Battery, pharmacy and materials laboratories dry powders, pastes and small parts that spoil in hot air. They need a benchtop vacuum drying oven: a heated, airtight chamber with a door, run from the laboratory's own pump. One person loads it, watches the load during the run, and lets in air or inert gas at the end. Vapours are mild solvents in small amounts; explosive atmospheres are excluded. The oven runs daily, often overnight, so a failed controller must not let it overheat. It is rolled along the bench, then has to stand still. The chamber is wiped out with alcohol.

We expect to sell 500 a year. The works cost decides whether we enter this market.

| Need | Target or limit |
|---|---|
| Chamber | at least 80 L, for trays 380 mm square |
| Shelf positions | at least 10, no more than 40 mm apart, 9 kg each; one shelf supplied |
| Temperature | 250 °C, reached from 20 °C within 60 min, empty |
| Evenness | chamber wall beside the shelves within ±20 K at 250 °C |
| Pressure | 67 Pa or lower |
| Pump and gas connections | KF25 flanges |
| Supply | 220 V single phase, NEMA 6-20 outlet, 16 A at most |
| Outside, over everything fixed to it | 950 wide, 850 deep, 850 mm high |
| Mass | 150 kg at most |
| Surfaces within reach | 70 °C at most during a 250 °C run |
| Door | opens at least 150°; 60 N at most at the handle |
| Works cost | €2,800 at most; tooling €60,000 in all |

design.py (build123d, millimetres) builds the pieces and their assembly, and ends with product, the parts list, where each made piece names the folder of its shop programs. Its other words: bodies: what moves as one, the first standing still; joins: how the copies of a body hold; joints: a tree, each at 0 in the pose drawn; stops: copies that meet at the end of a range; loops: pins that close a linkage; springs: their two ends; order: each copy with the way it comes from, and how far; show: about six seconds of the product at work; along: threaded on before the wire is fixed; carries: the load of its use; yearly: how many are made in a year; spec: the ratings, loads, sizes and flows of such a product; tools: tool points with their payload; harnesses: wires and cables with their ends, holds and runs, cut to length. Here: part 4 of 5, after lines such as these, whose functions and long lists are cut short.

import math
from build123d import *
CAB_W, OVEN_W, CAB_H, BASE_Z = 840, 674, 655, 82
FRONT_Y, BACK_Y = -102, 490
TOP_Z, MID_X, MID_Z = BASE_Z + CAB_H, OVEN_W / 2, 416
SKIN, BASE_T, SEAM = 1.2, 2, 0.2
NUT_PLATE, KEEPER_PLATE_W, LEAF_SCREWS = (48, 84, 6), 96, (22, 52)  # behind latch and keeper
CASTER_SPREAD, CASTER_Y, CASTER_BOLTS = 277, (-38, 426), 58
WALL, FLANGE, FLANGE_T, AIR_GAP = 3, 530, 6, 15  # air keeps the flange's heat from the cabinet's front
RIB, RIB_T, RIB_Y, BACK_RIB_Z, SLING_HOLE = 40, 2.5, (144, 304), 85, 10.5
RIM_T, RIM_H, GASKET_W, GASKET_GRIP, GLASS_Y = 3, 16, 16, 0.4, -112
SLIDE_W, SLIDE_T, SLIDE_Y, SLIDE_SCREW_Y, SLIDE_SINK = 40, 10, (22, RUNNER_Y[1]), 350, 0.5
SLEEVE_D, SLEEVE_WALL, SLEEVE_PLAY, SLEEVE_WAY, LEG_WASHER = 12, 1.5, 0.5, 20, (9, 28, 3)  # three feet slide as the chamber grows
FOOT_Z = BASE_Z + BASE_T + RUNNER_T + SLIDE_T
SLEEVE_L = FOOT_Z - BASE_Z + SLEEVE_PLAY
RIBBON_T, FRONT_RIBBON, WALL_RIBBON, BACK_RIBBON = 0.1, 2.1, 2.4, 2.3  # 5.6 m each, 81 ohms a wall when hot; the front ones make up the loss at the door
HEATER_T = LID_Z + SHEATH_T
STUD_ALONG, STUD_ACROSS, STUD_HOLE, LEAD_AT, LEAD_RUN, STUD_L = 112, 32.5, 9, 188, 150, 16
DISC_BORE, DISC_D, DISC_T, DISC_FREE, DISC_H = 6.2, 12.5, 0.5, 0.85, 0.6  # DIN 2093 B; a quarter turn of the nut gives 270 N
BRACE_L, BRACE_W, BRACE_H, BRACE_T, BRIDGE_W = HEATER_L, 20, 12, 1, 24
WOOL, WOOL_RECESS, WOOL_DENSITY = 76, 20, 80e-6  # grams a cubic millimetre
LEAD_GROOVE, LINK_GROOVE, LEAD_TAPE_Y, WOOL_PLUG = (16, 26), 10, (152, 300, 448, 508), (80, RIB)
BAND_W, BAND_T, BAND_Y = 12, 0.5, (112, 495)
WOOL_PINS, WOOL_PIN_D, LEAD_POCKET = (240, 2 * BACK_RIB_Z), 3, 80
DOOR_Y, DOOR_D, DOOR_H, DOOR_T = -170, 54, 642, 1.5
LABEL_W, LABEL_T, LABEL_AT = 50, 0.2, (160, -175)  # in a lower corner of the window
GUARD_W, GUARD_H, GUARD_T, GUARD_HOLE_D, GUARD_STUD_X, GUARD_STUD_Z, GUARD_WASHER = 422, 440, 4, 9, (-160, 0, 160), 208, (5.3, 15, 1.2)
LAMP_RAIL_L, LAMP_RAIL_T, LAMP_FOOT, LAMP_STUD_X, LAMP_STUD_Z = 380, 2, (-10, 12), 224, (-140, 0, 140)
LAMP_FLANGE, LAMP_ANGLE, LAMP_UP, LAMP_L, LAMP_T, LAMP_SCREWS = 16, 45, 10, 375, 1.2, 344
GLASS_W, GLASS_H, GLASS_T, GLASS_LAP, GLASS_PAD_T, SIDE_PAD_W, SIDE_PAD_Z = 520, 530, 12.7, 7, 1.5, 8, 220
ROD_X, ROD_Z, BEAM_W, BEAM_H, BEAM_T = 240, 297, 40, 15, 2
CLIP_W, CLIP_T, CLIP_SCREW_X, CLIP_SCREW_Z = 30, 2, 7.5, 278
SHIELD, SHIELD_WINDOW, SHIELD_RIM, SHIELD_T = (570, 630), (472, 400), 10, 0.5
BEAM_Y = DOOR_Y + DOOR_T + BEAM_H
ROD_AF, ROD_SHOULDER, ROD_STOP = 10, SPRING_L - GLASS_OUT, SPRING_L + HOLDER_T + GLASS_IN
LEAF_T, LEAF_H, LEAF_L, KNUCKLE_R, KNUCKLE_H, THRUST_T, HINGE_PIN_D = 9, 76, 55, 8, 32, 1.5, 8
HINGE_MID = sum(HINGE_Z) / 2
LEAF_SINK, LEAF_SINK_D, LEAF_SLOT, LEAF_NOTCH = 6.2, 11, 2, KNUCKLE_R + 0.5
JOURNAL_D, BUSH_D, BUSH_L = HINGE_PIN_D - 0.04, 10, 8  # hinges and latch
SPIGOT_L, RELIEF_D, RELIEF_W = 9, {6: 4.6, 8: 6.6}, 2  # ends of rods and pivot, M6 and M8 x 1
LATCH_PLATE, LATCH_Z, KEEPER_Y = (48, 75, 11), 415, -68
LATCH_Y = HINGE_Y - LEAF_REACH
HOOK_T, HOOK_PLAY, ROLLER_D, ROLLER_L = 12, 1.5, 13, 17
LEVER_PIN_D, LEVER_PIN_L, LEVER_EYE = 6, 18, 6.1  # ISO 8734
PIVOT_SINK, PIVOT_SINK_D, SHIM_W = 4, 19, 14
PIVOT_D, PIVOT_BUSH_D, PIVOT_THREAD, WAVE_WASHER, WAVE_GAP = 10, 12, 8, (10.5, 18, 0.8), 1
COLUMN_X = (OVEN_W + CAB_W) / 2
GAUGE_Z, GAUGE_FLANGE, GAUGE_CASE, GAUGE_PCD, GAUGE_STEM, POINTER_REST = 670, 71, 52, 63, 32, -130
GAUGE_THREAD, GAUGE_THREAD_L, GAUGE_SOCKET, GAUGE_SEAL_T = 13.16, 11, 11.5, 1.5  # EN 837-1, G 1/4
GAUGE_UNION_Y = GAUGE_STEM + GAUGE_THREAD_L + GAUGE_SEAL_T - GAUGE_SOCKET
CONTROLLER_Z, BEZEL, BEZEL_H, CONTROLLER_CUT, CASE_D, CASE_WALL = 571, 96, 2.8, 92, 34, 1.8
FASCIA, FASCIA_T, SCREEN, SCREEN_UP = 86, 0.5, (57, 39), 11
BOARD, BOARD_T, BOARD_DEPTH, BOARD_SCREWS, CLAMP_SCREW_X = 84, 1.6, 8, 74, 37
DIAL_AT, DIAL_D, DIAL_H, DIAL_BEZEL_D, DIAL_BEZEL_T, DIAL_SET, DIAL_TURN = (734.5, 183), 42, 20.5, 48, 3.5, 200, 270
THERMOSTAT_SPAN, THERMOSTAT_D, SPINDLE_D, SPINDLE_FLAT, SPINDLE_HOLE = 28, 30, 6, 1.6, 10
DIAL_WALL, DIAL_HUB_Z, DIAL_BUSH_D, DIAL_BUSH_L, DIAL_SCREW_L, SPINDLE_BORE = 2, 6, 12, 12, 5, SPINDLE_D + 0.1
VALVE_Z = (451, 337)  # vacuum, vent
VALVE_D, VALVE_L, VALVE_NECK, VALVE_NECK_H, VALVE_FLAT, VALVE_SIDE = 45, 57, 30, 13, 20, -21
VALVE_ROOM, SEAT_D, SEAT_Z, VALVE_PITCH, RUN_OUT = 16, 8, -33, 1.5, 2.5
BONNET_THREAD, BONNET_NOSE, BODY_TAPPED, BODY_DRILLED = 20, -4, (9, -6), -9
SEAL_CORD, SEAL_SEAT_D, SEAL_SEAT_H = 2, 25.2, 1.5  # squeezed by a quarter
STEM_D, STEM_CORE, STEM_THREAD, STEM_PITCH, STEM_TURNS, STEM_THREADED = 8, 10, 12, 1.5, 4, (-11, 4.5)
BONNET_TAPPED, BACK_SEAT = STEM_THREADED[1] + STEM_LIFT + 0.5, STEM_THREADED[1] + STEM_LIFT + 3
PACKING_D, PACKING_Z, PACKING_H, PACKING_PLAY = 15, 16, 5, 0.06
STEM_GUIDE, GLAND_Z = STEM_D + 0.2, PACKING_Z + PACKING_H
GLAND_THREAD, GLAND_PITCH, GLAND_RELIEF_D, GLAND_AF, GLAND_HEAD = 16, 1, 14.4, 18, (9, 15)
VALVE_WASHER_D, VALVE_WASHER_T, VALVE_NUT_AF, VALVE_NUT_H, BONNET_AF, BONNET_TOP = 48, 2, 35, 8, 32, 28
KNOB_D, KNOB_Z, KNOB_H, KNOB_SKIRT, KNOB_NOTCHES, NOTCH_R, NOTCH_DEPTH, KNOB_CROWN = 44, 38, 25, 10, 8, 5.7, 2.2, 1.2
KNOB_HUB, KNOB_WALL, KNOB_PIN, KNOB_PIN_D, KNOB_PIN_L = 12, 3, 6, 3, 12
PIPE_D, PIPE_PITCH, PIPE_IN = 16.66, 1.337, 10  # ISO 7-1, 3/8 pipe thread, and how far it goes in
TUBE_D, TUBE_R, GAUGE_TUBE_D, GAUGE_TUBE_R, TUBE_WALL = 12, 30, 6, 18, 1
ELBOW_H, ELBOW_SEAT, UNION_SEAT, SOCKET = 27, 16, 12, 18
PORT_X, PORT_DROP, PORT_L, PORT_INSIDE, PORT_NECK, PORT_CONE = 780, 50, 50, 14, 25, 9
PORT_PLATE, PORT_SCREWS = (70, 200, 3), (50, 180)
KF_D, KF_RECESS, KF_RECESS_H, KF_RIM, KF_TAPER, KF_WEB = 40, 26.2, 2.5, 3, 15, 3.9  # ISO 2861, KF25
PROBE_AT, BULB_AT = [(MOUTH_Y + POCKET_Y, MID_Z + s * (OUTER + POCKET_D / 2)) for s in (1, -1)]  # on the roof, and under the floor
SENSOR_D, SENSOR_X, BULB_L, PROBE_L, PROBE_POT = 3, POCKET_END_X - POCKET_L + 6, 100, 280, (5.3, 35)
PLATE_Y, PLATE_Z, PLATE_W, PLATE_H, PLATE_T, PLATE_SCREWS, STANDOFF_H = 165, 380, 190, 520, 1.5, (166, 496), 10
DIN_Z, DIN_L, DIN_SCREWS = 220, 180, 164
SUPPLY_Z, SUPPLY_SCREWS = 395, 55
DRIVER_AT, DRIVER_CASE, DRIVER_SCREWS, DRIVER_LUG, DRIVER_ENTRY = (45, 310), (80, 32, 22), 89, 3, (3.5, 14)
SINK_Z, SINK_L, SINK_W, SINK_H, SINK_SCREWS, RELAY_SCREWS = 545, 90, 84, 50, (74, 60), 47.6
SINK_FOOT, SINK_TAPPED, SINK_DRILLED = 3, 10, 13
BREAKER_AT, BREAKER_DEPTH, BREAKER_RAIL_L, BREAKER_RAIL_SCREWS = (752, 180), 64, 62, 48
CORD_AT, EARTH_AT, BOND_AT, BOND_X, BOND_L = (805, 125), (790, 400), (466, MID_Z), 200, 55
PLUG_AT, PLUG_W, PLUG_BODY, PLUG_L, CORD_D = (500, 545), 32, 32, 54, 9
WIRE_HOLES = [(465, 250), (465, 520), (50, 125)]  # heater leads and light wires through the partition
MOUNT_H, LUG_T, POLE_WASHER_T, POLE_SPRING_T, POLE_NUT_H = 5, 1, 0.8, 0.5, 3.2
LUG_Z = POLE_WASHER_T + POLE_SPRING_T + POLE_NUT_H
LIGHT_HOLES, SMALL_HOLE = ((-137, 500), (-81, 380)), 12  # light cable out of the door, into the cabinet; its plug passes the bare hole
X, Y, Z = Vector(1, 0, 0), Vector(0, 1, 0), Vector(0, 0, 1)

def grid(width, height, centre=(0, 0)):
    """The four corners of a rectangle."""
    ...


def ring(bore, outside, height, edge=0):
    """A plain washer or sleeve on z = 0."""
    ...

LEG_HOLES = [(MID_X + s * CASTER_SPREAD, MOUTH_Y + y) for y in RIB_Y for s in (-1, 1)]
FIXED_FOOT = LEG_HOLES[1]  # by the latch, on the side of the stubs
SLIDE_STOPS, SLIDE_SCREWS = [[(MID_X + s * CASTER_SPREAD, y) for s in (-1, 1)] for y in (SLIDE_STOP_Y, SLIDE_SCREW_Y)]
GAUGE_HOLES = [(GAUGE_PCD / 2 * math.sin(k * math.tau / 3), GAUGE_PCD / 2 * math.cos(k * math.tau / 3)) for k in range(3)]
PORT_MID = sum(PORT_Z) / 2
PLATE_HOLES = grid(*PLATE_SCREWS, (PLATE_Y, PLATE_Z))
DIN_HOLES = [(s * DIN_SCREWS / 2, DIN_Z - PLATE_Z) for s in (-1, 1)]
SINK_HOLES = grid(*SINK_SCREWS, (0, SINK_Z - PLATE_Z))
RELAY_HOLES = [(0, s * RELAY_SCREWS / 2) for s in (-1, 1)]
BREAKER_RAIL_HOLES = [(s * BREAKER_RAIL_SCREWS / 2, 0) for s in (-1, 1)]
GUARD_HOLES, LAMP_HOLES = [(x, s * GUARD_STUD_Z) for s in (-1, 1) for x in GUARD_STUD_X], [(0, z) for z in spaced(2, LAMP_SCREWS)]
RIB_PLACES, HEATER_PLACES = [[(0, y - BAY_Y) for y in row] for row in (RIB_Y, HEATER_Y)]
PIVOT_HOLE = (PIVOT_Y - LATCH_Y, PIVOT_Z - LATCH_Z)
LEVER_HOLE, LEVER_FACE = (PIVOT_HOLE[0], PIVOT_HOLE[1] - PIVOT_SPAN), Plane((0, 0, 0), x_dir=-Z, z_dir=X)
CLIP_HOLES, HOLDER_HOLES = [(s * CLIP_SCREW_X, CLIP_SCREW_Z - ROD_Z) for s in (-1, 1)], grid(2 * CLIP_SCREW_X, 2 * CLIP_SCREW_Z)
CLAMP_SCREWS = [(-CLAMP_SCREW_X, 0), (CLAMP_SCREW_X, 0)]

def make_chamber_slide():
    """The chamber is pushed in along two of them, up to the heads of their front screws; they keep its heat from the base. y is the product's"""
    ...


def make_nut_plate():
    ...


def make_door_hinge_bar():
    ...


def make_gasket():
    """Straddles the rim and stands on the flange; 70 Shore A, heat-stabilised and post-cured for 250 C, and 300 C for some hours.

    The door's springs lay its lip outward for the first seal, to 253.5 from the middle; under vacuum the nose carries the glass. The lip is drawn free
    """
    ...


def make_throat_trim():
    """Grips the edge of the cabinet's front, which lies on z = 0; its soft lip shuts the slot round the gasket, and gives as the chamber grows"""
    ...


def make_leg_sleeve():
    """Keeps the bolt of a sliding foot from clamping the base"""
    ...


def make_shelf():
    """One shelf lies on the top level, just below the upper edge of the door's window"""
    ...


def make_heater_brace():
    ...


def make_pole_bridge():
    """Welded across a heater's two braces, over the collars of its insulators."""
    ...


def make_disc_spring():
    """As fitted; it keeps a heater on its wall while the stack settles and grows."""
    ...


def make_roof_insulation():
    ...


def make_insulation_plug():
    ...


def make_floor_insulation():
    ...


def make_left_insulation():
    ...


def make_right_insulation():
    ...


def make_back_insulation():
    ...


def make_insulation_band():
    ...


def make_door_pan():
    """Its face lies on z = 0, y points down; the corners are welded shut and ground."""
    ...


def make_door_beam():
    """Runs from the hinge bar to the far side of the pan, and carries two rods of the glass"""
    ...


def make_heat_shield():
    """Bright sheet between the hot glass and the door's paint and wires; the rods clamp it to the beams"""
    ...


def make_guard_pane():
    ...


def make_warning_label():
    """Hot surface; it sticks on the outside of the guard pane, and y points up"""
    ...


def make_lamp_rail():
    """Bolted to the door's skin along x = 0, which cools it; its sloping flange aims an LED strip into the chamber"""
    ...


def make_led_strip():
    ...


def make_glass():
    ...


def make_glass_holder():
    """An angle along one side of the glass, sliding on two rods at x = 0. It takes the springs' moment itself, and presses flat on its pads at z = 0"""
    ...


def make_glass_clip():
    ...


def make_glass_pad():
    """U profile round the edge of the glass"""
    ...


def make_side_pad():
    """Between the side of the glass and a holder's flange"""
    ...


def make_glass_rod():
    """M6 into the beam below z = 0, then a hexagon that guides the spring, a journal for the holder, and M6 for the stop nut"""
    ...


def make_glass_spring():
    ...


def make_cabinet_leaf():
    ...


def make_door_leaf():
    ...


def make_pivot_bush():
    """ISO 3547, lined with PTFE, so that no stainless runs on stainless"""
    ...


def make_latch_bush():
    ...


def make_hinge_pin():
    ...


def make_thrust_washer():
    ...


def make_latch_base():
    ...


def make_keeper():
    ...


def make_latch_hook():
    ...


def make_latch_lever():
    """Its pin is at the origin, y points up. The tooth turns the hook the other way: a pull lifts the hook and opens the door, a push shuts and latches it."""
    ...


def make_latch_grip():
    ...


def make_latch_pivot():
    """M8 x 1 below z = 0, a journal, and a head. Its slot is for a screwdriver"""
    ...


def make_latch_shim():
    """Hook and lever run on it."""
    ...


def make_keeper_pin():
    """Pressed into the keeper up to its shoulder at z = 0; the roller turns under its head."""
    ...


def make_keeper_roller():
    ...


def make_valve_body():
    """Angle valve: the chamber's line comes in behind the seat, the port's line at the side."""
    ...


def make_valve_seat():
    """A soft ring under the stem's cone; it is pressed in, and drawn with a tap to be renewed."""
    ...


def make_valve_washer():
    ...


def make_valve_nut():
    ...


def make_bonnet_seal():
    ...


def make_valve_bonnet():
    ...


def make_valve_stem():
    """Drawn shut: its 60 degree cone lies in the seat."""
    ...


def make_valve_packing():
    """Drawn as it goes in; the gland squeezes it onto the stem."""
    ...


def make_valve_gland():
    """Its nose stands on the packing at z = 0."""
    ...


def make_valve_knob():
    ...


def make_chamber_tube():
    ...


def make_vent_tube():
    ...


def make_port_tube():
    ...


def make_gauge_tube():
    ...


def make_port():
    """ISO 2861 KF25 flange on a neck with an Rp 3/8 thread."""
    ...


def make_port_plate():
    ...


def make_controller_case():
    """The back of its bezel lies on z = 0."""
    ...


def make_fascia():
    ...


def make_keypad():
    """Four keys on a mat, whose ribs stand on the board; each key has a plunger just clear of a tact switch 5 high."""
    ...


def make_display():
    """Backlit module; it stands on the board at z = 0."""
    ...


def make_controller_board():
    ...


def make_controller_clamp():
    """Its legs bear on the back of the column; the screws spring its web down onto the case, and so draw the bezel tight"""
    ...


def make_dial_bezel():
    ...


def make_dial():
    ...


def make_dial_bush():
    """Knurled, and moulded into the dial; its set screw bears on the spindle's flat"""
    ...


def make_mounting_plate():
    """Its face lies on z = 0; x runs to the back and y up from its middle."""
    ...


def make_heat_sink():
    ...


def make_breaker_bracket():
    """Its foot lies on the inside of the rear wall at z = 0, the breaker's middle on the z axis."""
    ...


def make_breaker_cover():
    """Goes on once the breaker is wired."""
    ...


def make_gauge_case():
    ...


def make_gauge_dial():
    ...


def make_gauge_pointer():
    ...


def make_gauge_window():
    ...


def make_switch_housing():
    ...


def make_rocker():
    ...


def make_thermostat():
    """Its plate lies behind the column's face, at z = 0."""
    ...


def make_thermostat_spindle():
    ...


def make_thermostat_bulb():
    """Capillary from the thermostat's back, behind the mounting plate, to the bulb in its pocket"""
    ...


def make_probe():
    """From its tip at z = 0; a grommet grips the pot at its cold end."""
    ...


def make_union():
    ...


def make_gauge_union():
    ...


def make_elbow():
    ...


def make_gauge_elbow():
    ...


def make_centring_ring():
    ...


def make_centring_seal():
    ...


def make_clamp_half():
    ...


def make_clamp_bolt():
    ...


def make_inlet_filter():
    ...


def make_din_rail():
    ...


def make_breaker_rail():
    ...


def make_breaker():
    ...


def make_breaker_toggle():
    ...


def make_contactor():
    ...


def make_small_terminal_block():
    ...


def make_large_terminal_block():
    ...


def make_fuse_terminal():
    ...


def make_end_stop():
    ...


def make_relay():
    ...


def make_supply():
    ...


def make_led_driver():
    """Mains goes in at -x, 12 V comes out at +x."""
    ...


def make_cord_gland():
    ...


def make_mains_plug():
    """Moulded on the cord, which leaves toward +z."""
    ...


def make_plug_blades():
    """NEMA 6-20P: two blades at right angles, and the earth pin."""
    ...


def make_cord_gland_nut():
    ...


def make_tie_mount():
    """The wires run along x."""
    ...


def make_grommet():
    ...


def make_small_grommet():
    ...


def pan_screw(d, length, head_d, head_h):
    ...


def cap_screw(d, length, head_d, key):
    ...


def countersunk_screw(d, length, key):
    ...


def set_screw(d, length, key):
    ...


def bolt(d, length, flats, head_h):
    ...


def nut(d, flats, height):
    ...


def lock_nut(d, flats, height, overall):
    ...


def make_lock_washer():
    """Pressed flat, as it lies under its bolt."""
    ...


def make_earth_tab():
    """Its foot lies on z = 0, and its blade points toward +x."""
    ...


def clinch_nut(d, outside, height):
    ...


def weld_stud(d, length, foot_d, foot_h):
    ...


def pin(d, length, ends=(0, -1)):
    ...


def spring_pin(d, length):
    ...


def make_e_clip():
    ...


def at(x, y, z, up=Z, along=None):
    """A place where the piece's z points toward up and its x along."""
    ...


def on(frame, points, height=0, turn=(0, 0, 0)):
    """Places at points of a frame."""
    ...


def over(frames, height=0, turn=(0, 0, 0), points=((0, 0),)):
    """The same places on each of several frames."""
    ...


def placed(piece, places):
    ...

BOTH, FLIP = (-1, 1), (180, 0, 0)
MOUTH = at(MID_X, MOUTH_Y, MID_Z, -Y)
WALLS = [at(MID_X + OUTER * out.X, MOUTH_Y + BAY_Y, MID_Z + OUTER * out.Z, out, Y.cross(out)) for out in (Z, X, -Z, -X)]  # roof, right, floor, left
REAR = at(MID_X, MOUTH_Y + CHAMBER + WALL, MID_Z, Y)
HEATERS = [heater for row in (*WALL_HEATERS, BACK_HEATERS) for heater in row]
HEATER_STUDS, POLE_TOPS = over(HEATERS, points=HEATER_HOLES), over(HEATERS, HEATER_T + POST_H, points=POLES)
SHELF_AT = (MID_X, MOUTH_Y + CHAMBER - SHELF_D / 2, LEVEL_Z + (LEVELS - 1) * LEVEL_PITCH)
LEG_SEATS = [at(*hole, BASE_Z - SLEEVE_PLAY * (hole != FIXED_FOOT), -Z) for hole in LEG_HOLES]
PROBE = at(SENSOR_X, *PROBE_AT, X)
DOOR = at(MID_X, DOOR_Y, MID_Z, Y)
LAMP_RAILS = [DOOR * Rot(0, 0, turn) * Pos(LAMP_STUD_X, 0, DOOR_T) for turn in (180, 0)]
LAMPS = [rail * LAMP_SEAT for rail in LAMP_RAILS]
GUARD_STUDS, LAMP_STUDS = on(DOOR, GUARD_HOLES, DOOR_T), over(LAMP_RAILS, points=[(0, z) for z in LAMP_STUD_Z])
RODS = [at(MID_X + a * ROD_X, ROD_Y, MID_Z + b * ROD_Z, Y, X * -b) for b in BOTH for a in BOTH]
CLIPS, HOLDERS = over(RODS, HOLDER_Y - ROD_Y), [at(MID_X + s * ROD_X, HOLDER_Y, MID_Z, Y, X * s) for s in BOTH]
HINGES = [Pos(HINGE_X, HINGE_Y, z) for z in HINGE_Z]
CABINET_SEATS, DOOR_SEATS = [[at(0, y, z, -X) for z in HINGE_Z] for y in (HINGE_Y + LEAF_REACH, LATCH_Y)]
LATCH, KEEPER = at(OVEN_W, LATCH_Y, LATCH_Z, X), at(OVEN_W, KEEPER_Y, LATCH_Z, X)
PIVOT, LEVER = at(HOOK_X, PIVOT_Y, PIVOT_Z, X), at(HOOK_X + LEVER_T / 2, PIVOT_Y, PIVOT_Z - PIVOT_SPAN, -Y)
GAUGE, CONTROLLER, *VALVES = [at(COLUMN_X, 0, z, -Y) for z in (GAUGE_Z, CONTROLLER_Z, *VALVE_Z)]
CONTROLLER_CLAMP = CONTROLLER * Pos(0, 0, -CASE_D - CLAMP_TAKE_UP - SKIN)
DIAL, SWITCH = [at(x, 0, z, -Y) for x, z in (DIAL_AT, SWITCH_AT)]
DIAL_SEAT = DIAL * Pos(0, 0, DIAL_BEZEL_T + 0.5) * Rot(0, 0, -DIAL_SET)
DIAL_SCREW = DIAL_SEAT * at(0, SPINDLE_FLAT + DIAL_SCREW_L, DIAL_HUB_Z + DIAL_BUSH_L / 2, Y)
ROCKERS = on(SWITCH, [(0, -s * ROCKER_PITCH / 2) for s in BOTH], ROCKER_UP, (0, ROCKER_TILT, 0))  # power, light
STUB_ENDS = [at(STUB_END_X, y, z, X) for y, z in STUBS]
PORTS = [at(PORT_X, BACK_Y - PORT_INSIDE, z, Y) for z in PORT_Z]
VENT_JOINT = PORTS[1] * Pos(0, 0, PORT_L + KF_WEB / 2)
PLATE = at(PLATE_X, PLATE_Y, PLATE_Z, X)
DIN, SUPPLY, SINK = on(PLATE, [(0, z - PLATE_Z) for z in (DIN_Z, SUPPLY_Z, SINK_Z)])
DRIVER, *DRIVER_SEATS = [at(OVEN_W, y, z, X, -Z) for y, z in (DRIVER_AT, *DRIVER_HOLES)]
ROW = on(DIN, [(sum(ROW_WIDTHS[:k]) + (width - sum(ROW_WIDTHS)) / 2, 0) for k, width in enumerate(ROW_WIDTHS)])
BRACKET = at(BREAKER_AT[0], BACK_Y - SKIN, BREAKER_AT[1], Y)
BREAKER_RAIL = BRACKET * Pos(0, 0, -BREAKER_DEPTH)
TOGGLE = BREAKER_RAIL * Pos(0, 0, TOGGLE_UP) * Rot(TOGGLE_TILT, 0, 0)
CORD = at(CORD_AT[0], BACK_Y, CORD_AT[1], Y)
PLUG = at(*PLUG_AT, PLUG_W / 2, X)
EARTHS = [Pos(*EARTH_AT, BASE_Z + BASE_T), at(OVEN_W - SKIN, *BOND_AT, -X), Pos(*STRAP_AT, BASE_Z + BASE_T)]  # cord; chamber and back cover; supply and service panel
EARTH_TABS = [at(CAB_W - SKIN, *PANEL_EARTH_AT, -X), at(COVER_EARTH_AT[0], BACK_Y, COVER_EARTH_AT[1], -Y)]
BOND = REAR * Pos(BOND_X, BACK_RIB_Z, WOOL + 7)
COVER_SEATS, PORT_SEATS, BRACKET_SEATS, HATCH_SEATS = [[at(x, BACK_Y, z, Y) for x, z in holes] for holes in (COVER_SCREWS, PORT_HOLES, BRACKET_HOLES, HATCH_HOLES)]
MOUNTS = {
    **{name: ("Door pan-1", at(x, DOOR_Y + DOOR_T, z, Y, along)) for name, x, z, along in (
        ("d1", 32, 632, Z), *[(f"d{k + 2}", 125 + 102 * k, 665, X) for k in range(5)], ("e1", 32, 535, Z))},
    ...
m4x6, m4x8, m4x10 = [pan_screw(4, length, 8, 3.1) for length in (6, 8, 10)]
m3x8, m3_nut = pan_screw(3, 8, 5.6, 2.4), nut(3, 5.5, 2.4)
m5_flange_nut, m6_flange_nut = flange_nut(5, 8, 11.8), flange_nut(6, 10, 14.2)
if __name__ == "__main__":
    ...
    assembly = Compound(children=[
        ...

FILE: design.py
        *placed(nut(4, 7, POLE_NUT_H), over(POLE_TOPS, LUG_Z - POLE_NUT_H) + over(POLE_TOPS, LUG_Z + LUG_T)),  # Pole nut
        *placed(make_heater_brace(), over(HEATERS, HEATER_T, points=[(0, s * STUD_ACROSS) for s in BOTH])),  # Heater brace
        *placed(make_pole_bridge(), over(HEATERS, HEATER_T + BRACE_H)),  # Pole bridge
        *placed(make_disc_spring(), over(HEATER_STUDS, HEATER_T + BRACE_T)),  # Disc spring
        *placed(lock_nut(6, 10, 4.5, 6), over(HEATER_STUDS, HEATER_T + BRACE_T + DISC_H)),  # Heater nut
        WALLS[0] * make_roof_insulation(),  # Roof insulation-1
        *placed(make_insulation_plug(), on(WALLS[0], RIB_PLACES, RIB)),  # Insulation plug
        WALLS[1] * make_right_insulation(),  # Right insulation-1
        WALLS[2] * make_floor_insulation(),  # Floor insulation-1
        WALLS[3] * make_left_insulation(),  # Left insulation-1
        REAR * make_back_insulation(),  # Back insulation-1
        *placed(weld_stud(WOOL_PIN_D, WOOL - RIB + 4, 4.5, 1), on(REAR, grid(*WOOL_PINS), RIB)),  # Insulation pin
        *placed(ring(WOOL_PIN_D - 0.05, 30, 0.4), on(REAR, grid(*WOOL_PINS), WOOL)),  # Insulation clip
        *placed(make_insulation_band(), [MOUTH * Pos(0, 0, -y) for y in BAND_Y]),  # Insulation band
        *placed(make_chamber_slide(), [Pos(MID_X + s * CASTER_SPREAD, 0, FOOT_Z - SLIDE_T) for s in BOTH]),  # Chamber slide
        *placed(cap_screw(6, 25, 10, 5), on(Pos(), SLIDE_STOPS, FOOT_Z)),  # Slide stop screw
        *placed(countersunk_screw(6, 25, 4), on(Pos(), SLIDE_SCREWS, FOOT_Z - SLIDE_SINK)),  # Slide screw
        *placed(m6_flange_nut, on(Pos(), SLIDE_STOPS + SLIDE_SCREWS, BASE_Z, FLIP)),  # Slide nut
        *placed(make_leg_sleeve(), on(Pos(), [hole for hole in LEG_HOLES if hole != FIXED_FOOT], FOOT_Z - SLEEVE_L)),  # Leg sleeve
        *placed(ring(*LEG_WASHER), LEG_SEATS),  # Leg washer
        *placed(make_lock_washer(), over(LEG_SEATS, LEG_WASHER[2])),  # Leg lock washer
        *placed(bolt(8, 30, 13, 5.3), over(LEG_SEATS, LEG_WASHER[2] + 2)),  # Leg bolt
        MOUTH * Pos(0, 0, AIR_GAP) * make_throat_trim(),  # Throat trim-1
        MOUTH * make_gasket(),  # Gasket-1
        Pos(*SHELF_AT) * make_shelf(),  # Shelf-1
        DOOR * make_door_pan(),  # Door pan-1
        at(DOOR_T, LATCH_Y, HINGE_MID, X) * make_door_hinge_bar(),  # Door hinge bar-1
        LATCH * Pos(0, 0, -DOOR_T) * Rot(*FLIP) * make_nut_plate(),  # Nut plate-1
        *placed(make_door_beam(), [at(MID_X, BEAM_Y, MID_Z + s * ROD_Z, -Y) for s in BOTH]),  # Door beam

        *placed(clinch_nut(6, 11, 4), over(RODS, -SHIELD_T - BEAM_T, FLIP)),  # Beam nut
        *placed(weld_stud(5, 12, 6.5, 1), GUARD_STUDS + LAMP_STUDS),  # Guard stud
        DOOR * Pos(0, 0, DOOR_T) * make_guard_pane(),  # Guard pane-1
        at(MID_X + LABEL_AT[0], DOOR_Y + DOOR_T, MID_Z + LABEL_AT[1], -Y) * make_warning_label(),  # Warning label-1
        *placed(make_lamp_rail(), LAMP_RAILS),  # Lamp rail
        *placed(ring(*GUARD_WASHER), over(GUARD_STUDS, GUARD_T)),  # Guard washer
        *placed(lock_nut(5, 8, 4.7, 6.2), over(GUARD_STUDS, GUARD_T + GUARD_WASHER[2])),  # Guard nut
        *placed(m5_flange_nut, over(LAMP_STUDS, LAMP_RAIL_T)),  # Lamp rail nut
        *placed(make_led_strip(), LAMPS),  # LED strip
        *placed(m3x8, over(LAMPS, LAMP_T, points=LAMP_HOLES)),  # Strip screw
        *placed(m3_nut, over(LAMPS, -LAMP_RAIL_T, FLIP, LAMP_HOLES)),  # Strip nut
        at(MID_X, BEAM_Y, MID_Z, Y, Z) * make_heat_shield(),  # Heat shield-1
        *placed(make_glass_rod(), RODS),  # Glass rod
        *placed(make_glass_spring(), RODS),  # Glass spring
        at(MID_X, GLASS_Y, MID_Z, -Y) * make_glass(),  # Glass-1
        *placed(make_glass_pad(), CLIPS),  # Glass pad
        *placed(make_side_pad(), over(HOLDERS, GLASS_PAD_T + GLASS_T / 2, points=[((GLASS_W + GLASS_PAD_T) / 2 - ROD_X, s * SIDE_PAD_Z) for s in BOTH])),  # Side pad
        *placed(make_glass_holder(), HOLDERS),  # Glass holder
        *placed(make_glass_clip(), CLIPS),  # Glass clip
        *placed(m4x6, over(CLIPS, CLIP_T, points=CLIP_HOLES)),  # Clip screw
        *placed(ring(6.4, 12, 1.6), over(RODS, ROD_STOP)),  # Stop washer
        *placed(lock_nut(6, 10, 5.2, 7), over(RODS, ROD_STOP + 1.6)),  # Stop nut
        *placed(make_cabinet_leaf(), HINGES),  # Cabinet leaf
        *placed(make_door_leaf(), HINGES),  # Door leaf
        *placed(make_pivot_bush(), [hinge * Pos(0, 0, z) for hinge in HINGES for z in (-KNUCKLE_H / 2, KNUCKLE_H / 2 - BUSH_L)]),  # Pivot bush
        *placed(make_thrust_washer(), over(HINGES, -KNUCKLE_H / 2, FLIP) + over(HINGES, KNUCKLE_H / 2)),  # Thrust washer
        *placed(make_hinge_pin(), over(HINGES, LEAF_H / 2)),  # Hinge pin
        *placed(make_e_clip(), over(HINGES, -LEAF_H / 2 - SEAM, FLIP)),  # Pin clip
        *placed(cap_screw(6, 12, 10, 5), over(CABINET_SEATS + DOOR_SEATS, LEAF_T - LEAF_SINK, points=grid(*LEAF_SCREWS))),  # Hinge screw
        LATCH * make_latch_base(),  # Latch base-1
        KEEPER * make_keeper(),  # Keeper-1
        *placed(countersunk_screw(6, 20, 4), over([LATCH, KEEPER], LATCH_PLATE[2], points=grid(*LEAF_SCREWS))),  # Latch screw
        LATCH * Pos(*LEVER_HOLE, 1) * pin(LEVER_PIN_D + 0.01, LEVER_PIN_L),  # Lever pin-1
        PIVOT * Pos(0, 0, -HOOK_PLAY) * make_latch_shim(),  # Latch shim-1
        PIVOT * make_latch_hook(),  # Latch hook-1
        PIVOT * make_latch_bush(),  # Latch bush-1
        LEVER * make_latch_lever(),  # Latch lever-1
        LEVER * make_latch_grip(),  # Latch grip-1
        PIVOT * Pos(0, 0, HOOK_T - PIVOT_SINK) * ring(*WAVE_WASHER),  # Wave washer-1
        PIVOT * Pos(0, 0, -HOOK_PLAY) * make_latch_pivot(),  # Latch pivot-1
        KEEPER * Pos(0, 0, LATCH_PLATE[2]) * make_keeper_roller(),  # Keeper roller-1
        KEEPER * Pos(0, 0, LATCH_PLATE[2]) * make_keeper_pin(),  # Keeper pin-1
        *placed(make_valve_body(), VALVES),  # Valve body
        *placed(make_valve_seat(), VALVES),  # Valve seat
        *placed(make_valve_washer(), VALVES),  # Valve washer
        *placed(make_valve_nut(), over(VALVES, VALVE_WASHER_T)),  # Valve nut
        *placed(make_bonnet_seal(), over(VALVES, VALVE_NECK_H - SEAL_SEAT_H / 2)),  # Bonnet seal
        *placed(make_valve_bonnet(), VALVES),  # Valve bonnet
        *placed(make_valve_stem(), VALVES),  # Valve stem
        *placed(make_valve_packing(), over(VALVES, PACKING_Z)),  # Valve packing
        *placed(make_valve_gland(), over(VALVES, GLAND_Z)),  # Valve gland
        VALVES[0] * Pos(0, 0, KNOB_Z) * make_valve_knob(),  # Vacuum knob-1
        VALVES[1] * Pos(0, 0, KNOB_Z) * make_valve_knob(),  # Vent knob-1
        *placed(spring_pin(KNOB_PIN_D, KNOB_PIN_L), over(VALVES, KNOB_Z + KNOB_PIN, (90, 0, 0), [(0, KNOB_PIN_L / 2)])),  # Knob pin
        *placed(make_union(), over(VALVES, -VALVE_L, FLIP) + over(PORTS, 0, FLIP)),  # Union
        *placed(make_elbow(), [at(COLUMN_X + VALVE_FLAT, -VALVE_SIDE, z, X) for z in VALVE_Z] + STUB_ENDS[:2]),  # Elbow
        Pos(COLUMN_X, VALVE_L + UNION_SEAT, VALVE_Z[0]) * make_chamber_tube(),  # Chamber tube-1
        Pos(COLUMN_X, VALVE_L + UNION_SEAT, VALVE_Z[1]) * make_vent_tube(),  # Vent tube-1
        *placed(make_port_tube(), [Pos(COLUMN_X + VALVE_FLAT + ELBOW_H, ELBOW_SEAT - VALVE_SIDE, z) for z in VALVE_Z]),  # Port tube
        at(PORT_X, BACK_Y, PORT_MID, Y) * make_port_plate(),  # Port plate-1
        *placed(make_port(), PORTS),  # Port
        *placed(m4x10, over(PORT_SEATS, PORT_PLATE[2])),  # Port screw
        VENT_JOINT * make_centring_ring(),  # Centring ring-1
        VENT_JOINT * make_centring_seal(),  # Centring seal-1
        VENT_JOINT * Pos(0, 0, KF_WEB / 2) * make_inlet_filter(),  # Inlet filter-1
        *placed(make_clamp_half(), [VENT_JOINT, VENT_JOINT * Rot(*FLIP)]),  # Clamp half
        VENT_JOINT * make_clamp_bolt(),  # Clamp bolt-1
        GAUGE * make_gauge_case(),  # Gauge case-1
        GAUGE * Pos(0, 0, -1) * make_gauge_dial(),  # Gauge dial-1
        GAUGE * Pos(0, 0, 0.5) * Rot(0, 0, POINTER_REST) * make_gauge_pointer(),  # Gauge pointer-1
        GAUGE * Pos(0, 0, 4) * make_gauge_window(),  # Gauge window-1
        *placed(m3x8, on(GAUGE, GAUGE_HOLES, 1.5)),  # Gauge screw
        *placed(m3_nut, on(GAUGE, GAUGE_HOLES, -SKIN, FLIP)),  # Gauge nut
        at(COLUMN_X, GAUGE_STEM + GAUGE_THREAD_L, GAUGE_Z, Y) * ring(5.2, 9.5, GAUGE_SEAL_T),  # Gauge seal-1
        at(COLUMN_X, GAUGE_UNION_Y, GAUGE_Z, Y) * make_gauge_union(),  # Gauge union-1
        Pos(COLUMN_X, GAUGE_UNION_Y + SOCKET, GAUGE_Z) * make_gauge_tube(),  # Gauge tube-1
        STUB_ENDS[2] * make_gauge_elbow(),  # Gauge elbow-1
        PROBE * make_probe(),  # Probe-1
        CONTROLLER * make_controller_case(),  # Controller case-1
        CONTROLLER * Pos(0, 0, BEZEL_H - FASCIA_T) * make_fascia(),  # Fascia-1
        CONTROLLER * make_keypad(),  # Keypad-1
        CONTROLLER * Pos(0, 0, -BOARD_DEPTH - BOARD_T) * make_controller_board(),  # Controller board-1
        CONTROLLER * Pos(0, SCREEN_UP, -BOARD_DEPTH) * make_display(),  # Display-1
        CONTROLLER_CLAMP * make_controller_clamp(),  # Controller clamp-1
        *placed(pan_screw(2.9, 9.5, 5.5, 2.4), on(CONTROLLER, grid(BOARD_SCREWS, BOARD_SCREWS), -BOARD_DEPTH - BOARD_T, FLIP) + on(CONTROLLER_CLAMP, CLAMP_SCREWS, 0, FLIP)),  # Controller screw
        DIAL * Pos(0, 0, -SKIN) * make_thermostat(),  # Thermostat-1
        DIAL * Pos(0, 0, -SKIN) * Rot(0, 0, -DIAL_SET) * make_thermostat_spindle(),  # Thermostat spindle-1
        Pos(DIAL_AT[0], SKIN + THERMOSTAT_D, DIAL_AT[1]) * make_thermostat_bulb(),  # Thermostat capillary-1
        DIAL * make_dial_bezel(),  # Dial bezel-1
        *placed(countersunk_screw(4, 10, 2.5), on(DIAL, [(s * THERMOSTAT_SPAN / 2, 0) for s in BOTH], DIAL_BEZEL_T)),  # Bezel screw
        DIAL_SEAT * make_dial(),  # Dial-1
        DIAL_SEAT * Pos(0, 0, DIAL_HUB_Z) * make_dial_bush(),  # Dial bush-1
        DIAL_SCREW * set_screw(3, DIAL_SCREW_L, 1.5),  # Dial screw-1
        SWITCH * make_switch_housing(),  # Switch housing-1
        *placed(make_rocker(), ROCKERS),  # Rocker
        *placed(ring(4, 7.1, STANDOFF_H), [at(OVEN_W - SKIN, y, z, X) for y, z in PLATE_HOLES]),  # Standoff
        PLATE * make_mounting_plate(),  # Mounting plate-1
        *placed(m4x8, on(PLATE, grid(*PLATE_SCREWS))),  # Plate screw
        DIN * make_din_rail(),  # DIN rail-1
        *placed(m4x6, on(PLATE, DIN_HOLES, 1) + on(BREAKER_RAIL, BREAKER_RAIL_HOLES, 1)),  # Rail screw
        *placed(make_end_stop(), [ROW[0], ROW[-1]]),  # End stop
        ROW[1] * make_contactor(),  # Contactor-1
        *placed(make_fuse_terminal(), ROW[2:4]),  # Fuse terminal
        *placed(make_small_terminal_block(), ROW[4:6]),  # Small terminal block
        *placed(make_large_terminal_block(), ROW[6:8]),  # Large terminal block
        SUPPLY * make_supply(),  # Power supply-1
        *placed(pan_screw(3, 4, 5.6, 2.4), on(SUPPLY, [(s * SUPPLY_SCREWS / 2, 0) for s in BOTH], -PLATE_T, FLIP)),  # Supply screw
        *placed(clinch_nut(3, 6.3, 1.5), over(DRIVER_SEATS, -SKIN, FLIP)),  # Driver nut
        DRIVER * make_led_driver(),  # LED driver-1
        *placed(pan_screw(3, 6, 5.6, 2.4), over(DRIVER_SEATS, DRIVER_LUG)),  # Driver screw
        SINK * make_heat_sink(),  # Heat sink-1
        *placed(m4x8, on(PLATE, SINK_HOLES, SINK_FOOT)),  # Sink screw
        SINK * Pos(0, 0, SINK_H) * Rot(0, 0, 90) * make_relay(),  # Relay-1
        *placed(m4x10, on(SINK, RELAY_HOLES, SINK_H + 3)),  # Relay screw
        BRACKET * make_breaker_bracket(),  # Breaker bracket-1
        *placed(m4x6, BRACKET_SEATS),  # Bracket screw
        BREAKER_RAIL * make_breaker_rail(),  # Breaker rail-1
        BREAKER_RAIL * make_breaker(),  # Breaker-1
        TOGGLE * make_breaker_toggle(),  # Breaker toggle-1
        BRACKET * Pos(0, 0, SKIN) * make_breaker_cover(),  # Breaker cover-1
        *placed(m4x6, over(HATCH_SEATS, SKIN)),  # Hatch screw
        CORD * make_cord_gland(),  # Cord gland-1
        CORD * Pos(0, 0, -SKIN) * Rot(*FLIP) * make_cord_gland_nut(),  # Cord gland nut-1
        PLUG * make_mains_plug(),  # Mains plug-1
        PLUG * make_plug_blades(),  # Plug blades-1
        *placed(weld_stud(5, 16, 6.5, 1), EARTHS),  # Earth stud
        *placed(m5_flange_nut, [stud * Pos(0, 0, 1 + lugs * LUG_T) for stud, lugs in zip(EARTHS, (1, 2, 2))]),  # Earth nut
        *placed(make_earth_tab(), EARTH_TABS),  # Earth tab
        REAR * Pos(BOND_X, BACK_RIB_Z, RIB) * weld_stud(6, BOND_L, 8.5, 3.5),  # Bond stud-1
        *placed(m6_flange_nut, [BOND * Rot(*FLIP), BOND * Pos(0, 0, LUG_T)]),  # Bond nut
        *placed(make_grommet(), [at(OVEN_W - SKIN, y, z, X) for y, z in WIRE_HOLES + [BULB_AT]]),  # Grommet
        *placed(make_small_grommet(), [at(0, y, z, X) for y, z in LIGHT_HOLES] + [at(OVEN_W - SKIN, *PROBE_AT, X)]),  # Small grommet
        *placed(make_tie_mount(), [place for _, place in MOUNTS.values()]),  # Tie mount
    ])


# The product


def n(name, first, last=None):
    """The names of the first copies of a piece, or of those from first to last."""
    return [f"{name}-{k}" for k in (range(first, last + 1) if last else range(1, first + 1))]


def one(*names):
    return [f"{name}-1" for name in names]


def made(material, finish, *names, **more):
    return {name: {"folder": name.lower().replace(" ", "_"), "material": material, "finish": finish, **more} for name in names}


def bought(name, material, finish, grams, **more):
    return {"bought": name, "material": material, "finish": finish, "grams": grams, **more}


def thread(male, d, pitch, start, end, point=(0, 0)):
    """A thread along z."""
    return {"male": male, "d": d, "pitch": pitch, "from": [*point, start], "to": [*point, end]}


def joined(how, copies, others):
    """Joins each copy to one other, or each to its own."""
    return [[a, b, how] for a, b in zip(copies, [others] * len(copies) if isinstance(others, str) else others, strict=True)]


def point(place, x=0, y=0, z=0):
    return [round(v, 3) for v in (place * Pos(x, y, z)).position]


def way(place, x=0, y=0, z=1):
    return [round(v, 6) for v in (place * Pos(x, y, z)).position - place.position]


def joint(name, kind, parent, place, axis=(0, 0, 1), **more):
    """A joint that moves the body of its own name, about or along an axis of a place."""
    return {"name": name, "type": kind, "on": parent, "moves": name, "at": point(place), "axis": way(place, *axis), **more}


def put(copies, source, travel, **more):
    return {"put": [copies] if isinstance(copies, str) else copies, "from": list(source), "travel": travel, **more}


def mounts(carrier):
    return [f"Tie mount-{k}" for k, (copy, _) in enumerate(MOUNTS.values(), 1) if copy == carrier]


def group(name, first, *steps):
    return {"group": name, "steps": [{"put": [first] if isinstance(first, str) else first}, *steps]}


WHITE, STEEL, STAINLESS, POLISHED = "#f4f6f6 paint", "steel DC01", "stainless steel 304", "chrome"
CASTER = "levelling caster, wheel 50, plate 73, 250 kg, with ball race and self-locking screw pad"
CATCH = "sprung slide latch, snap-in, cut-out 29 x 77"
DIAL_GAUGE = "back-entry vacuum gauge 50 with front flange, -1 to 0 bar, oil filled, stainless, G1/4"
THERMOSTAT = f"capillary safety thermostat, over-temperature cut-out 50-300 C, 250 V 16 A, bulb {SENSOR_D} x {BULB_L}, tube 400"
DOUBLE_SWITCH = "double rocker switch 250 V 16 A, lit green, snap-in 28.5 x 22"
MAINS_BREAKER = "circuit breaker 2-pole C16 400 V"
KF_CLAMP = "hinged clamp KF25 with swing bolt and wing nut"
KF_RING = "KF25 centring ring, stainless, with FKM O-ring 28 x 5"
GLAND = f"nylon cord gland M20 x 1.5 with locknut, closed on a cord of {CORD_D}"
MAINS_PLUG = "NEMA mains plug 6-20P, 250 V 20 A, moulded on its cord"
PIPE_THREAD = [thread(True, PIPE_D, PIPE_PITCH, 0, -PIPE_IN)]
A2 = {"material": STAINLESS, "finish": "stainless steel"}
STAINLESS_FASTENERS = ("Hinge screw", "Latch screw", "Clip screw", "Gauge screw", "Pole nut", "Pole washer", "Pole wave washer", "Pin clip")
SLABS = {"Roof": make_roof_insulation, "Floor": make_floor_insulation, "Back": make_back_insulation, "Right": make_right_insulation, "Left": make_left_insulation}

PIECES = {
    **made(STEEL, WHITE, "Base", "Base rail", "Wall", "Rear wall", "Partition", "Top", "Panel tab", "Service panel", "Back cover", "Door pan", "Door beam", "Breaker cover"),
    **made("mild steel S235", WHITE, "Nut plate", "Keeper plate", "Cabinet hinge bar", "Door hinge bar"),
    **made("galvanised steel DX51D", "zinc steel", "Mounting plate", "Breaker bracket", "Controller clamp"),
    **made(STAINLESS, "stainless steel", "Chamber hood", "Chamber tray", "Chamber back", "Chamber flange", "Gasket rim", "Hoop rib", "Back rib", "Chamber leg", "Leg foot", "Leg sleeve", "Shelf", "Shelf rail", "Hold down",
           "Stub", "Sensor pocket", "Heater pole", "Heater brace", "Pole bridge", "Heat shield", "Glass rod", "Glass holder", "Glass clip", "Cabinet leaf", "Door leaf", "Hinge pin",
           "Valve washer", "Chamber tube", "Vent tube", "Port tube", "Gauge tube", "Port plate", "Port"),
    **made("structural steel S355", POLISHED, "Latch hook", "Latch lever"),
    **made(STAINLESS, POLISHED, "Latch base", threads=[thread(False, PIVOT_THREAD, 1, LATCH_PLATE[2], 0, PIVOT_HOLE)]),
    **made(STAINLESS, POLISHED, "Keeper", "Keeper pin"),
    **made(STAINLESS, POLISHED, "Latch pivot", threads=[thread(True, PIVOT_THREAD, 1, -RELIEF_W, -SPIGOT_L)]),
    **made("stainless steel 420", POLISHED, "Keeper roller"),
    **made("phosphor bronze", "bronze", "Thrust washer", "Latch shim"),
    **made("brass C360", "brass", "Dial bush", threads=[{"male": False, "d": 3, "pitch": 0.5, "from": [0, DIAL_BUSH_D / 2, DIAL_BUSH_L / 2], "to": [0, SPINDLE_FLAT, DIAL_BUSH_L / 2]}]),
    **made("stainless spring steel 301", "stainless steel", "Glass spring"),
    **made("aluminium 5052-H32", "aluminium", "Lamp rail"),
    **made("aluminium 3003-H14", "aluminium", "Heater sheath", "Heater lid"),
    **made("aluminium 6063-T6", "aluminium", "Heat sink"),
    **made("silicone", "black rubber", "Gasket", "Glass pad", "Side pad"),
    **made("mica sheet", "#b9a57c plastic", "Sole mica", "Lid mica", "Mica former"),
    **made("nickel alloy 200", "nickel", "Terminal tab"),
    **made("ceramic steatite", "#efe9da plastic", "Pole insulator"),
    **made("GPO-3 laminate", "#9a3324 plastic", "Chamber slide"),
    **made("PC", "clear", "Guard pane"),
    **made(STAINLESS, "stainless steel", "Valve body", threads=[thread(True, VALVE_NECK, VALVE_PITCH, VALVE_NECK_H, RUN_OUT - SKIN), thread(False, BONNET_THREAD, VALVE_PITCH, *BODY_TAPPED)]),
    **made(STAINLESS, "stainless steel", "Valve nut", threads=[thread(False, VALVE_NECK, VALVE_PITCH, 0, VALVE_NUT_H)]),
    **made(STAINLESS, "stainless steel", "Valve bonnet", threads=[thread(True, BONNET_THREAD, VALVE_PITCH, BONNET_NOSE, VALVE_NECK_H - RUN_OUT),
                                                                  thread(False, STEM_THREAD, STEM_PITCH, BONNET_NOSE, BONNET_TAPPED), thread(False, GLAND_THREAD, GLAND_PITCH, BONNET_TOP, GLAND_Z)]),
    **made("stainless steel 316", "stainless steel", "Valve stem", threads=[thread(True, STEM_THREAD, STEM_PITCH, *STEM_THREADED)]),
    **made(STAINLESS, "stainless steel", "Valve gland", threads=[thread(True, GLAND_THREAD, GLAND_PITCH, 2, GLAND_HEAD[0] - RELIEF_W)]),
    **made("PTFE", "white plastic", "Valve packing"),
    **made("PEEK", "#b8a58a plastic", "Valve seat"),
    **made("PA6-GF30", "black plastic", "Vacuum knob", folder="valve_knob"),
    **made("PA6-GF30", "#b5121b plastic", "Vent knob", folder="valve_knob"),
    **made("ABS", "black plastic", "Dial", "Dial bezel"),
    **made("TPE", "black plastic", "Latch grip"),
    **made("ABS V0", "#8c8f8d plastic", "Controller case"),
    **made("PC", "black plastic", "Fascia"),
    **made("silicone", "#2c2e30 plastic", "Keypad"),
    **made("FR4", "green plastic", "Controller board"),
    "Glass": bought(f"toughened glass pane {GLASS_W} x {GLASS_H} x {GLASS_T}, edges ground", "glass", "clear", 8750),
    **{f"{name} insulation": bought(f"mineral wool slab {WOOL} thick, 80 kg/m3, foil faced, cut for the {name.lower()} wall", "mineral wool", "#cfc9a6 paint", round(make().volume * WOOL_DENSITY, -1))
       for name, make in SLABS.items()},
    "Insulation plug": bought(f"mineral wool, 80 kg/m3, foil faced, cut {WOOL_PLUG[0]} x {WOOL_PLUG[1]}", "mineral wool", "#cfc9a6 paint", round(make_insulation_plug().volume * WOOL_DENSITY)),
    "Throat trim": bought("silicone edge trim with sealing lip, for sheet 1 to 1.5, 250 C, 1.92 m", "silicone", "black rubber", 70),
    "Insulation band": bought(f"stainless banding {BAND_W} x {BAND_T} with wing seal", STAINLESS, "stainless steel", 118, flexible=True),
    "Insulation pin": bought(f"insulation weld pin {WOOL_PIN_D} x {WOOL - RIB + 4}, ISO 13918 UT, stainless", STAINLESS, "stainless steel", 2.3),
    "Insulation clip": bought(f"push-on clip 30 for a pin of {WOOL_PIN_D}, stainless", STAINLESS, "stainless steel", 2.2, flexible=True),
    **{f"{name} heater": bought(f"heating ribbon NiCr 80/20, {width} x {RIBBON_T}, 5.6 m, {watts} W as one of three in series on 220 V", "nichrome", "blackened steel", grams, flexible=True)
       for name, width, watts, grams in (("Front", FRONT_RIBBON, 218, 9.7), ("Wall", WALL_RIBBON, 191, 11.1), ("Back", BACK_RIBBON, 200, 10.6))},
    "Disc spring": bought(f"disc spring washer DIN 2093 B, {DISC_D} x {DISC_BORE} x {DISC_T}, {DISC_FREE} high when free, 1.4568, for 350 C", "stainless spring steel 17-7 PH", "stainless steel", 0.36),
    "Heater nut": bought("all-metal lock nut M6, DIN 980 V, stainless A2", STAINLESS, "stainless steel", 2.5, threads=[thread(False, 6, 1, 0, 6)]),
    "Sling nut": bought("weld nut M8, DIN 929, stainless A2", STAINLESS, "stainless steel", 6, threads=[thread(False, 8, 1.25, -0.9, 6.5)]),
    "Caster plate": bought(CASTER, "zinc steel", "zinc steel", 290),
    "Caster frame": bought(CASTER, "aluminium", "#d9d6c8 paint", 230),
    "Caster wheel": bought(CASTER, "PA6", "black plastic", 55),
    "Caster thumbwheel": bought(CASTER, "PA6", "#9c2a16 plastic", 30),
    "Caster pad": bought(CASTER, "rubber NBR", "black rubber", 70),
    "Catch housing": bought(CATCH, "ABS", "#6d7173 plastic", 11),
    "Catch slider": bought(CATCH, "ABS", "#6d7173 plastic", 14),
    "Warning label": bought(f"hot surface label, ISO 7010 W017, side {LABEL_W}, polyester, self-adhesive, 150 C", "PET", "#f9c80e plastic", 0.3),
    "LED strip": bought(f"rigid LED strip 12 V 3.5 W on aluminium, {LAMP_L} long, with heat-conducting tape, 105 C", "aluminium", "white plastic", 12),
    "Union": bought(f"twin-ferrule male connector, tube {TUBE_D} x R3/8, 316", "stainless steel 316", "stainless steel", 76, threads=PIPE_THREAD),
    "Elbow": bought(f"twin-ferrule male elbow, tube {TUBE_D} x R3/8, 316", "stainless steel 316", "stainless steel", 118, threads=PIPE_THREAD),
    "Gauge elbow": bought(f"twin-ferrule male elbow, tube {GAUGE_TUBE_D} x R3/8, 316", "stainless steel 316", "stainless steel", 105, threads=PIPE_THREAD),
    "Gauge union": bought(f"twin-ferrule gauge connector, tube {GAUGE_TUBE_D} x G1/4, 316", "stainless steel 316", "stainless steel", 45, threads=[thread(False, GAUGE_THREAD, PIPE_PITCH, 0, GAUGE_SOCKET)]),
    "Centring ring": bought(KF_RING, STAINLESS, "stainless steel", 7.6),
    "Centring seal": bought(KF_RING, "rubber FKM", "black rubber", 3.8),
    "Clamp half": bought(KF_CLAMP, "aluminium", "aluminium", 26),
    "Clamp bolt": bought(KF_CLAMP, "zinc steel", "zinc steel", 14),
    "Inlet filter": bought("vent filter KF25, sintered stainless", "stainless steel 316", "stainless steel", 95),

    "Gauge case": bought(DIAL_GAUGE, STAINLESS, "stainless steel", 160, threads=[thread(True, GAUGE_THREAD, PIPE_PITCH, -GAUGE_STEM, -GAUGE_STEM - GAUGE_THREAD_L)]),
    "Gauge dial": bought(DIAL_GAUGE, "aluminium", "white paint", 3),
    "Gauge pointer": bought(DIAL_GAUGE, "aluminium", "black paint", 0.2),
    "Gauge window": bought(DIAL_GAUGE, "PC", "clear", 4),
    "Probe": bought(f"Pt100 probe, three-wire, mineral insulated, {SENSOR_D} x {PROBE_L}, 316 sheath, 500 C, with pot and lead", "stainless steel 316", "stainless steel", 16),
    "Display": bought("segment LCD module, two rows of four digits, serial driver 3.3 V, blue backlight 5 V 0.3 W", "glass", "#1428c8 plastic", 32),
    "Thermostat": bought(THERMOSTAT, "zinc steel", "zinc steel", 65, threads=[thread(False, 4, 0.7, 0, -6.5, (s * THERMOSTAT_SPAN / 2, 0)) for s in BOTH]),
    "Thermostat spindle": bought(THERMOSTAT, "zinc steel", "zinc steel", 6),
    "Thermostat capillary": bought(THERMOSTAT, "copper", "copper", 16, flexible=True),
    "Switch housing": bought(DOUBLE_SWITCH, "PA6 V0", "black plastic", 12),
    "Rocker": bought(DOUBLE_SWITCH, "PC", "#1f9c7e plastic", 1),
    "DIN rail": bought(f"top-hat rail 35 x 7.5, {DIN_L} long", "zinc steel", "zinc steel", 65),
    "Breaker rail": bought(f"top-hat rail 35 x 7.5, {BREAKER_RAIL_L} long", "zinc steel", "zinc steel", 22),
    "End stop": bought("end clamp for a 35 mm rail", "PA6 V0", "grey plastic", 10),
    "Contactor": bought("contactor 2-pole 25 A AC-1, coil 220 V AC", "PA6 V0", "light grey plastic", 254),
    "Fuse terminal": bought("rail fuse terminal with fuse 5 x 20, 2 A 250 V", "PA6 V0", "black plastic", 18),
    "Small terminal block": bought("rail distribution terminal block, 4 x 4 mm2 on one bar, 32 A", "PA6 V0", "grey plastic", 19),
    "Large terminal block": bought("rail distribution terminal block, 8 x 4 mm2 on one bar, 32 A", "PA6 V0", "grey plastic", 38),
    "Power supply": bought("enclosed power supply 12 V 25 W, 2.1 A, 78 x 51 x 28", "aluminium", "aluminium", 170, threads=[thread(False, 3, 0.5, 0, 3, (s * SUPPLY_SCREWS / 2, 0)) for s in BOTH]),
    "LED driver": bought("constant voltage LED driver, 220 V to 12 V, 12 W, 98 x 32 x 22, with screw terminals", "PC V0", "white plastic", 90),
    "Relay": bought("solid state relay 40 A, 24 to 380 V AC, control 3 to 32 V DC", "PBT-GF30 V0", "black plastic", 103),
    "Breaker": bought(MAINS_BREAKER, "PA6 V0", "light grey plastic", 131),
    "Breaker toggle": bought(MAINS_BREAKER, "PA6 V0", "black plastic", 4),
    "Cord gland": bought(GLAND, "PA6", "black plastic", 12.8, threads=[thread(True, 20, 1.5, 0, -8)]),
    "Cord gland nut": bought(GLAND, "PA6", "black plastic", 2, threads=[thread(False, 20, 1.5, 0, 6)]),
    "Mains plug": bought(MAINS_PLUG, "PVC", "black plastic", 36),
    "Plug blades": bought(MAINS_PLUG, "brass", "brass", 6),
    "Grommet": bought("silicone grommet, hole 20, bore 12, sheet 1.2", "silicone", "black rubber", 1.9, flexible=True),
    "Small grommet": bought(f"slit silicone grommet, hole {SMALL_HOLE}, bore 5, sheet to 1.5", "silicone", "black rubber", 0.9, flexible=True),
    "Bonnet seal": bought(f"ORING {BONNET_THREAD}x{SEAL_CORD}", "rubber FKM", "black rubber", 0.4),
    "Pivot bush": bought(f"wrapped composite bush {HINGE_PIN_D} x {BUSH_D} x {BUSH_L}", "mild steel strip with sintered bronze and PTFE lining", "tin-plated steel", 1.7),
    "Latch bush": bought(f"wrapped composite bush {PIVOT_D} x {PIVOT_BUSH_D} x {BUSH_L}", "mild steel strip with sintered bronze and PTFE lining", "tin-plated steel", 2.1),
    "Wave washer": bought("curved spring washer DIN 137 A10, 10.5 x 18 x 0.8, 1.6 high when free, stainless", "stainless spring steel 301", "stainless steel", 1),
    "Leg washer": bought("extra large washer M8, ISO 7094, 9 x 28 x 3", "zinc steel", "zinc steel", 13),
    "Guard washer": bought("large washer M5, ISO 7093, 5.3 x 15 x 1.2", "zinc steel", "zinc steel", 1.5),
    "Knob pin": bought(f"spring pin ISO 8752 {KNOB_PIN_D} x {KNOB_PIN_L}, stainless", "stainless spring steel 301", "stainless steel", 0.4),
    "Lever pin": bought(f"hardened dowel pin ISO 8734, {LEVER_PIN_D} m6 x {LEVER_PIN_L}, stainless C1", "stainless steel 420", "stainless steel", 3.9),
    "Tie mount": bought("self-adhesive tie mount 19 x 19", "PA6", "white plastic", 1),
    "Heater stud": bought(f"weld stud M6 x {STUD_L}, ISO 13918 PT, stainless A2", STAINLESS, "stainless steel", 3.9, threads=[thread(True, 6, 1, 2, STUD_L)]),
    "Bond stud": bought(f"weld stud M6 x {BOND_L}, ISO 13918 PD, stainless A2", STAINLESS, "stainless steel", 11, threads=[thread(True, 6, 1, BOND_L - 20, BOND_L)]),
    "Earth stud": bought("weld stud M5 x 16, ISO 13918 PT, steel 4.8, copper plated", "mild steel S235", "copper", 2.1, threads=[thread(True, 5, 0.8, 2, 16)]),
    "Earth tab": bought("spot-weld earth tab 6.3 x 0.8, cranked, tinned steel", STEEL, "tin-plated steel", 1.1),
    **dict.fromkeys(("Earth nut", "Lamp rail nut"), bought("serrated flange nut M5, class 8, zinc plated, DIN 6923", "zinc steel", "zinc steel", 2.1, threads=[thread(False, 5, 0.8, 0, 5)])),
    **dict.fromkeys(("Caster nut", "Slide nut"), bought("serrated flange nut M6, class 8, zinc plated, DIN 6923", "zinc steel", "zinc steel", 3.6, threads=[thread(False, 6, 1, 0, 6)])),
    "Bond nut": bought("serrated flange nut M6, stainless A2, DIN 6923", STAINLESS, "stainless steel", 3.6, threads=[thread(False, 6, 1, 0, 6)]),
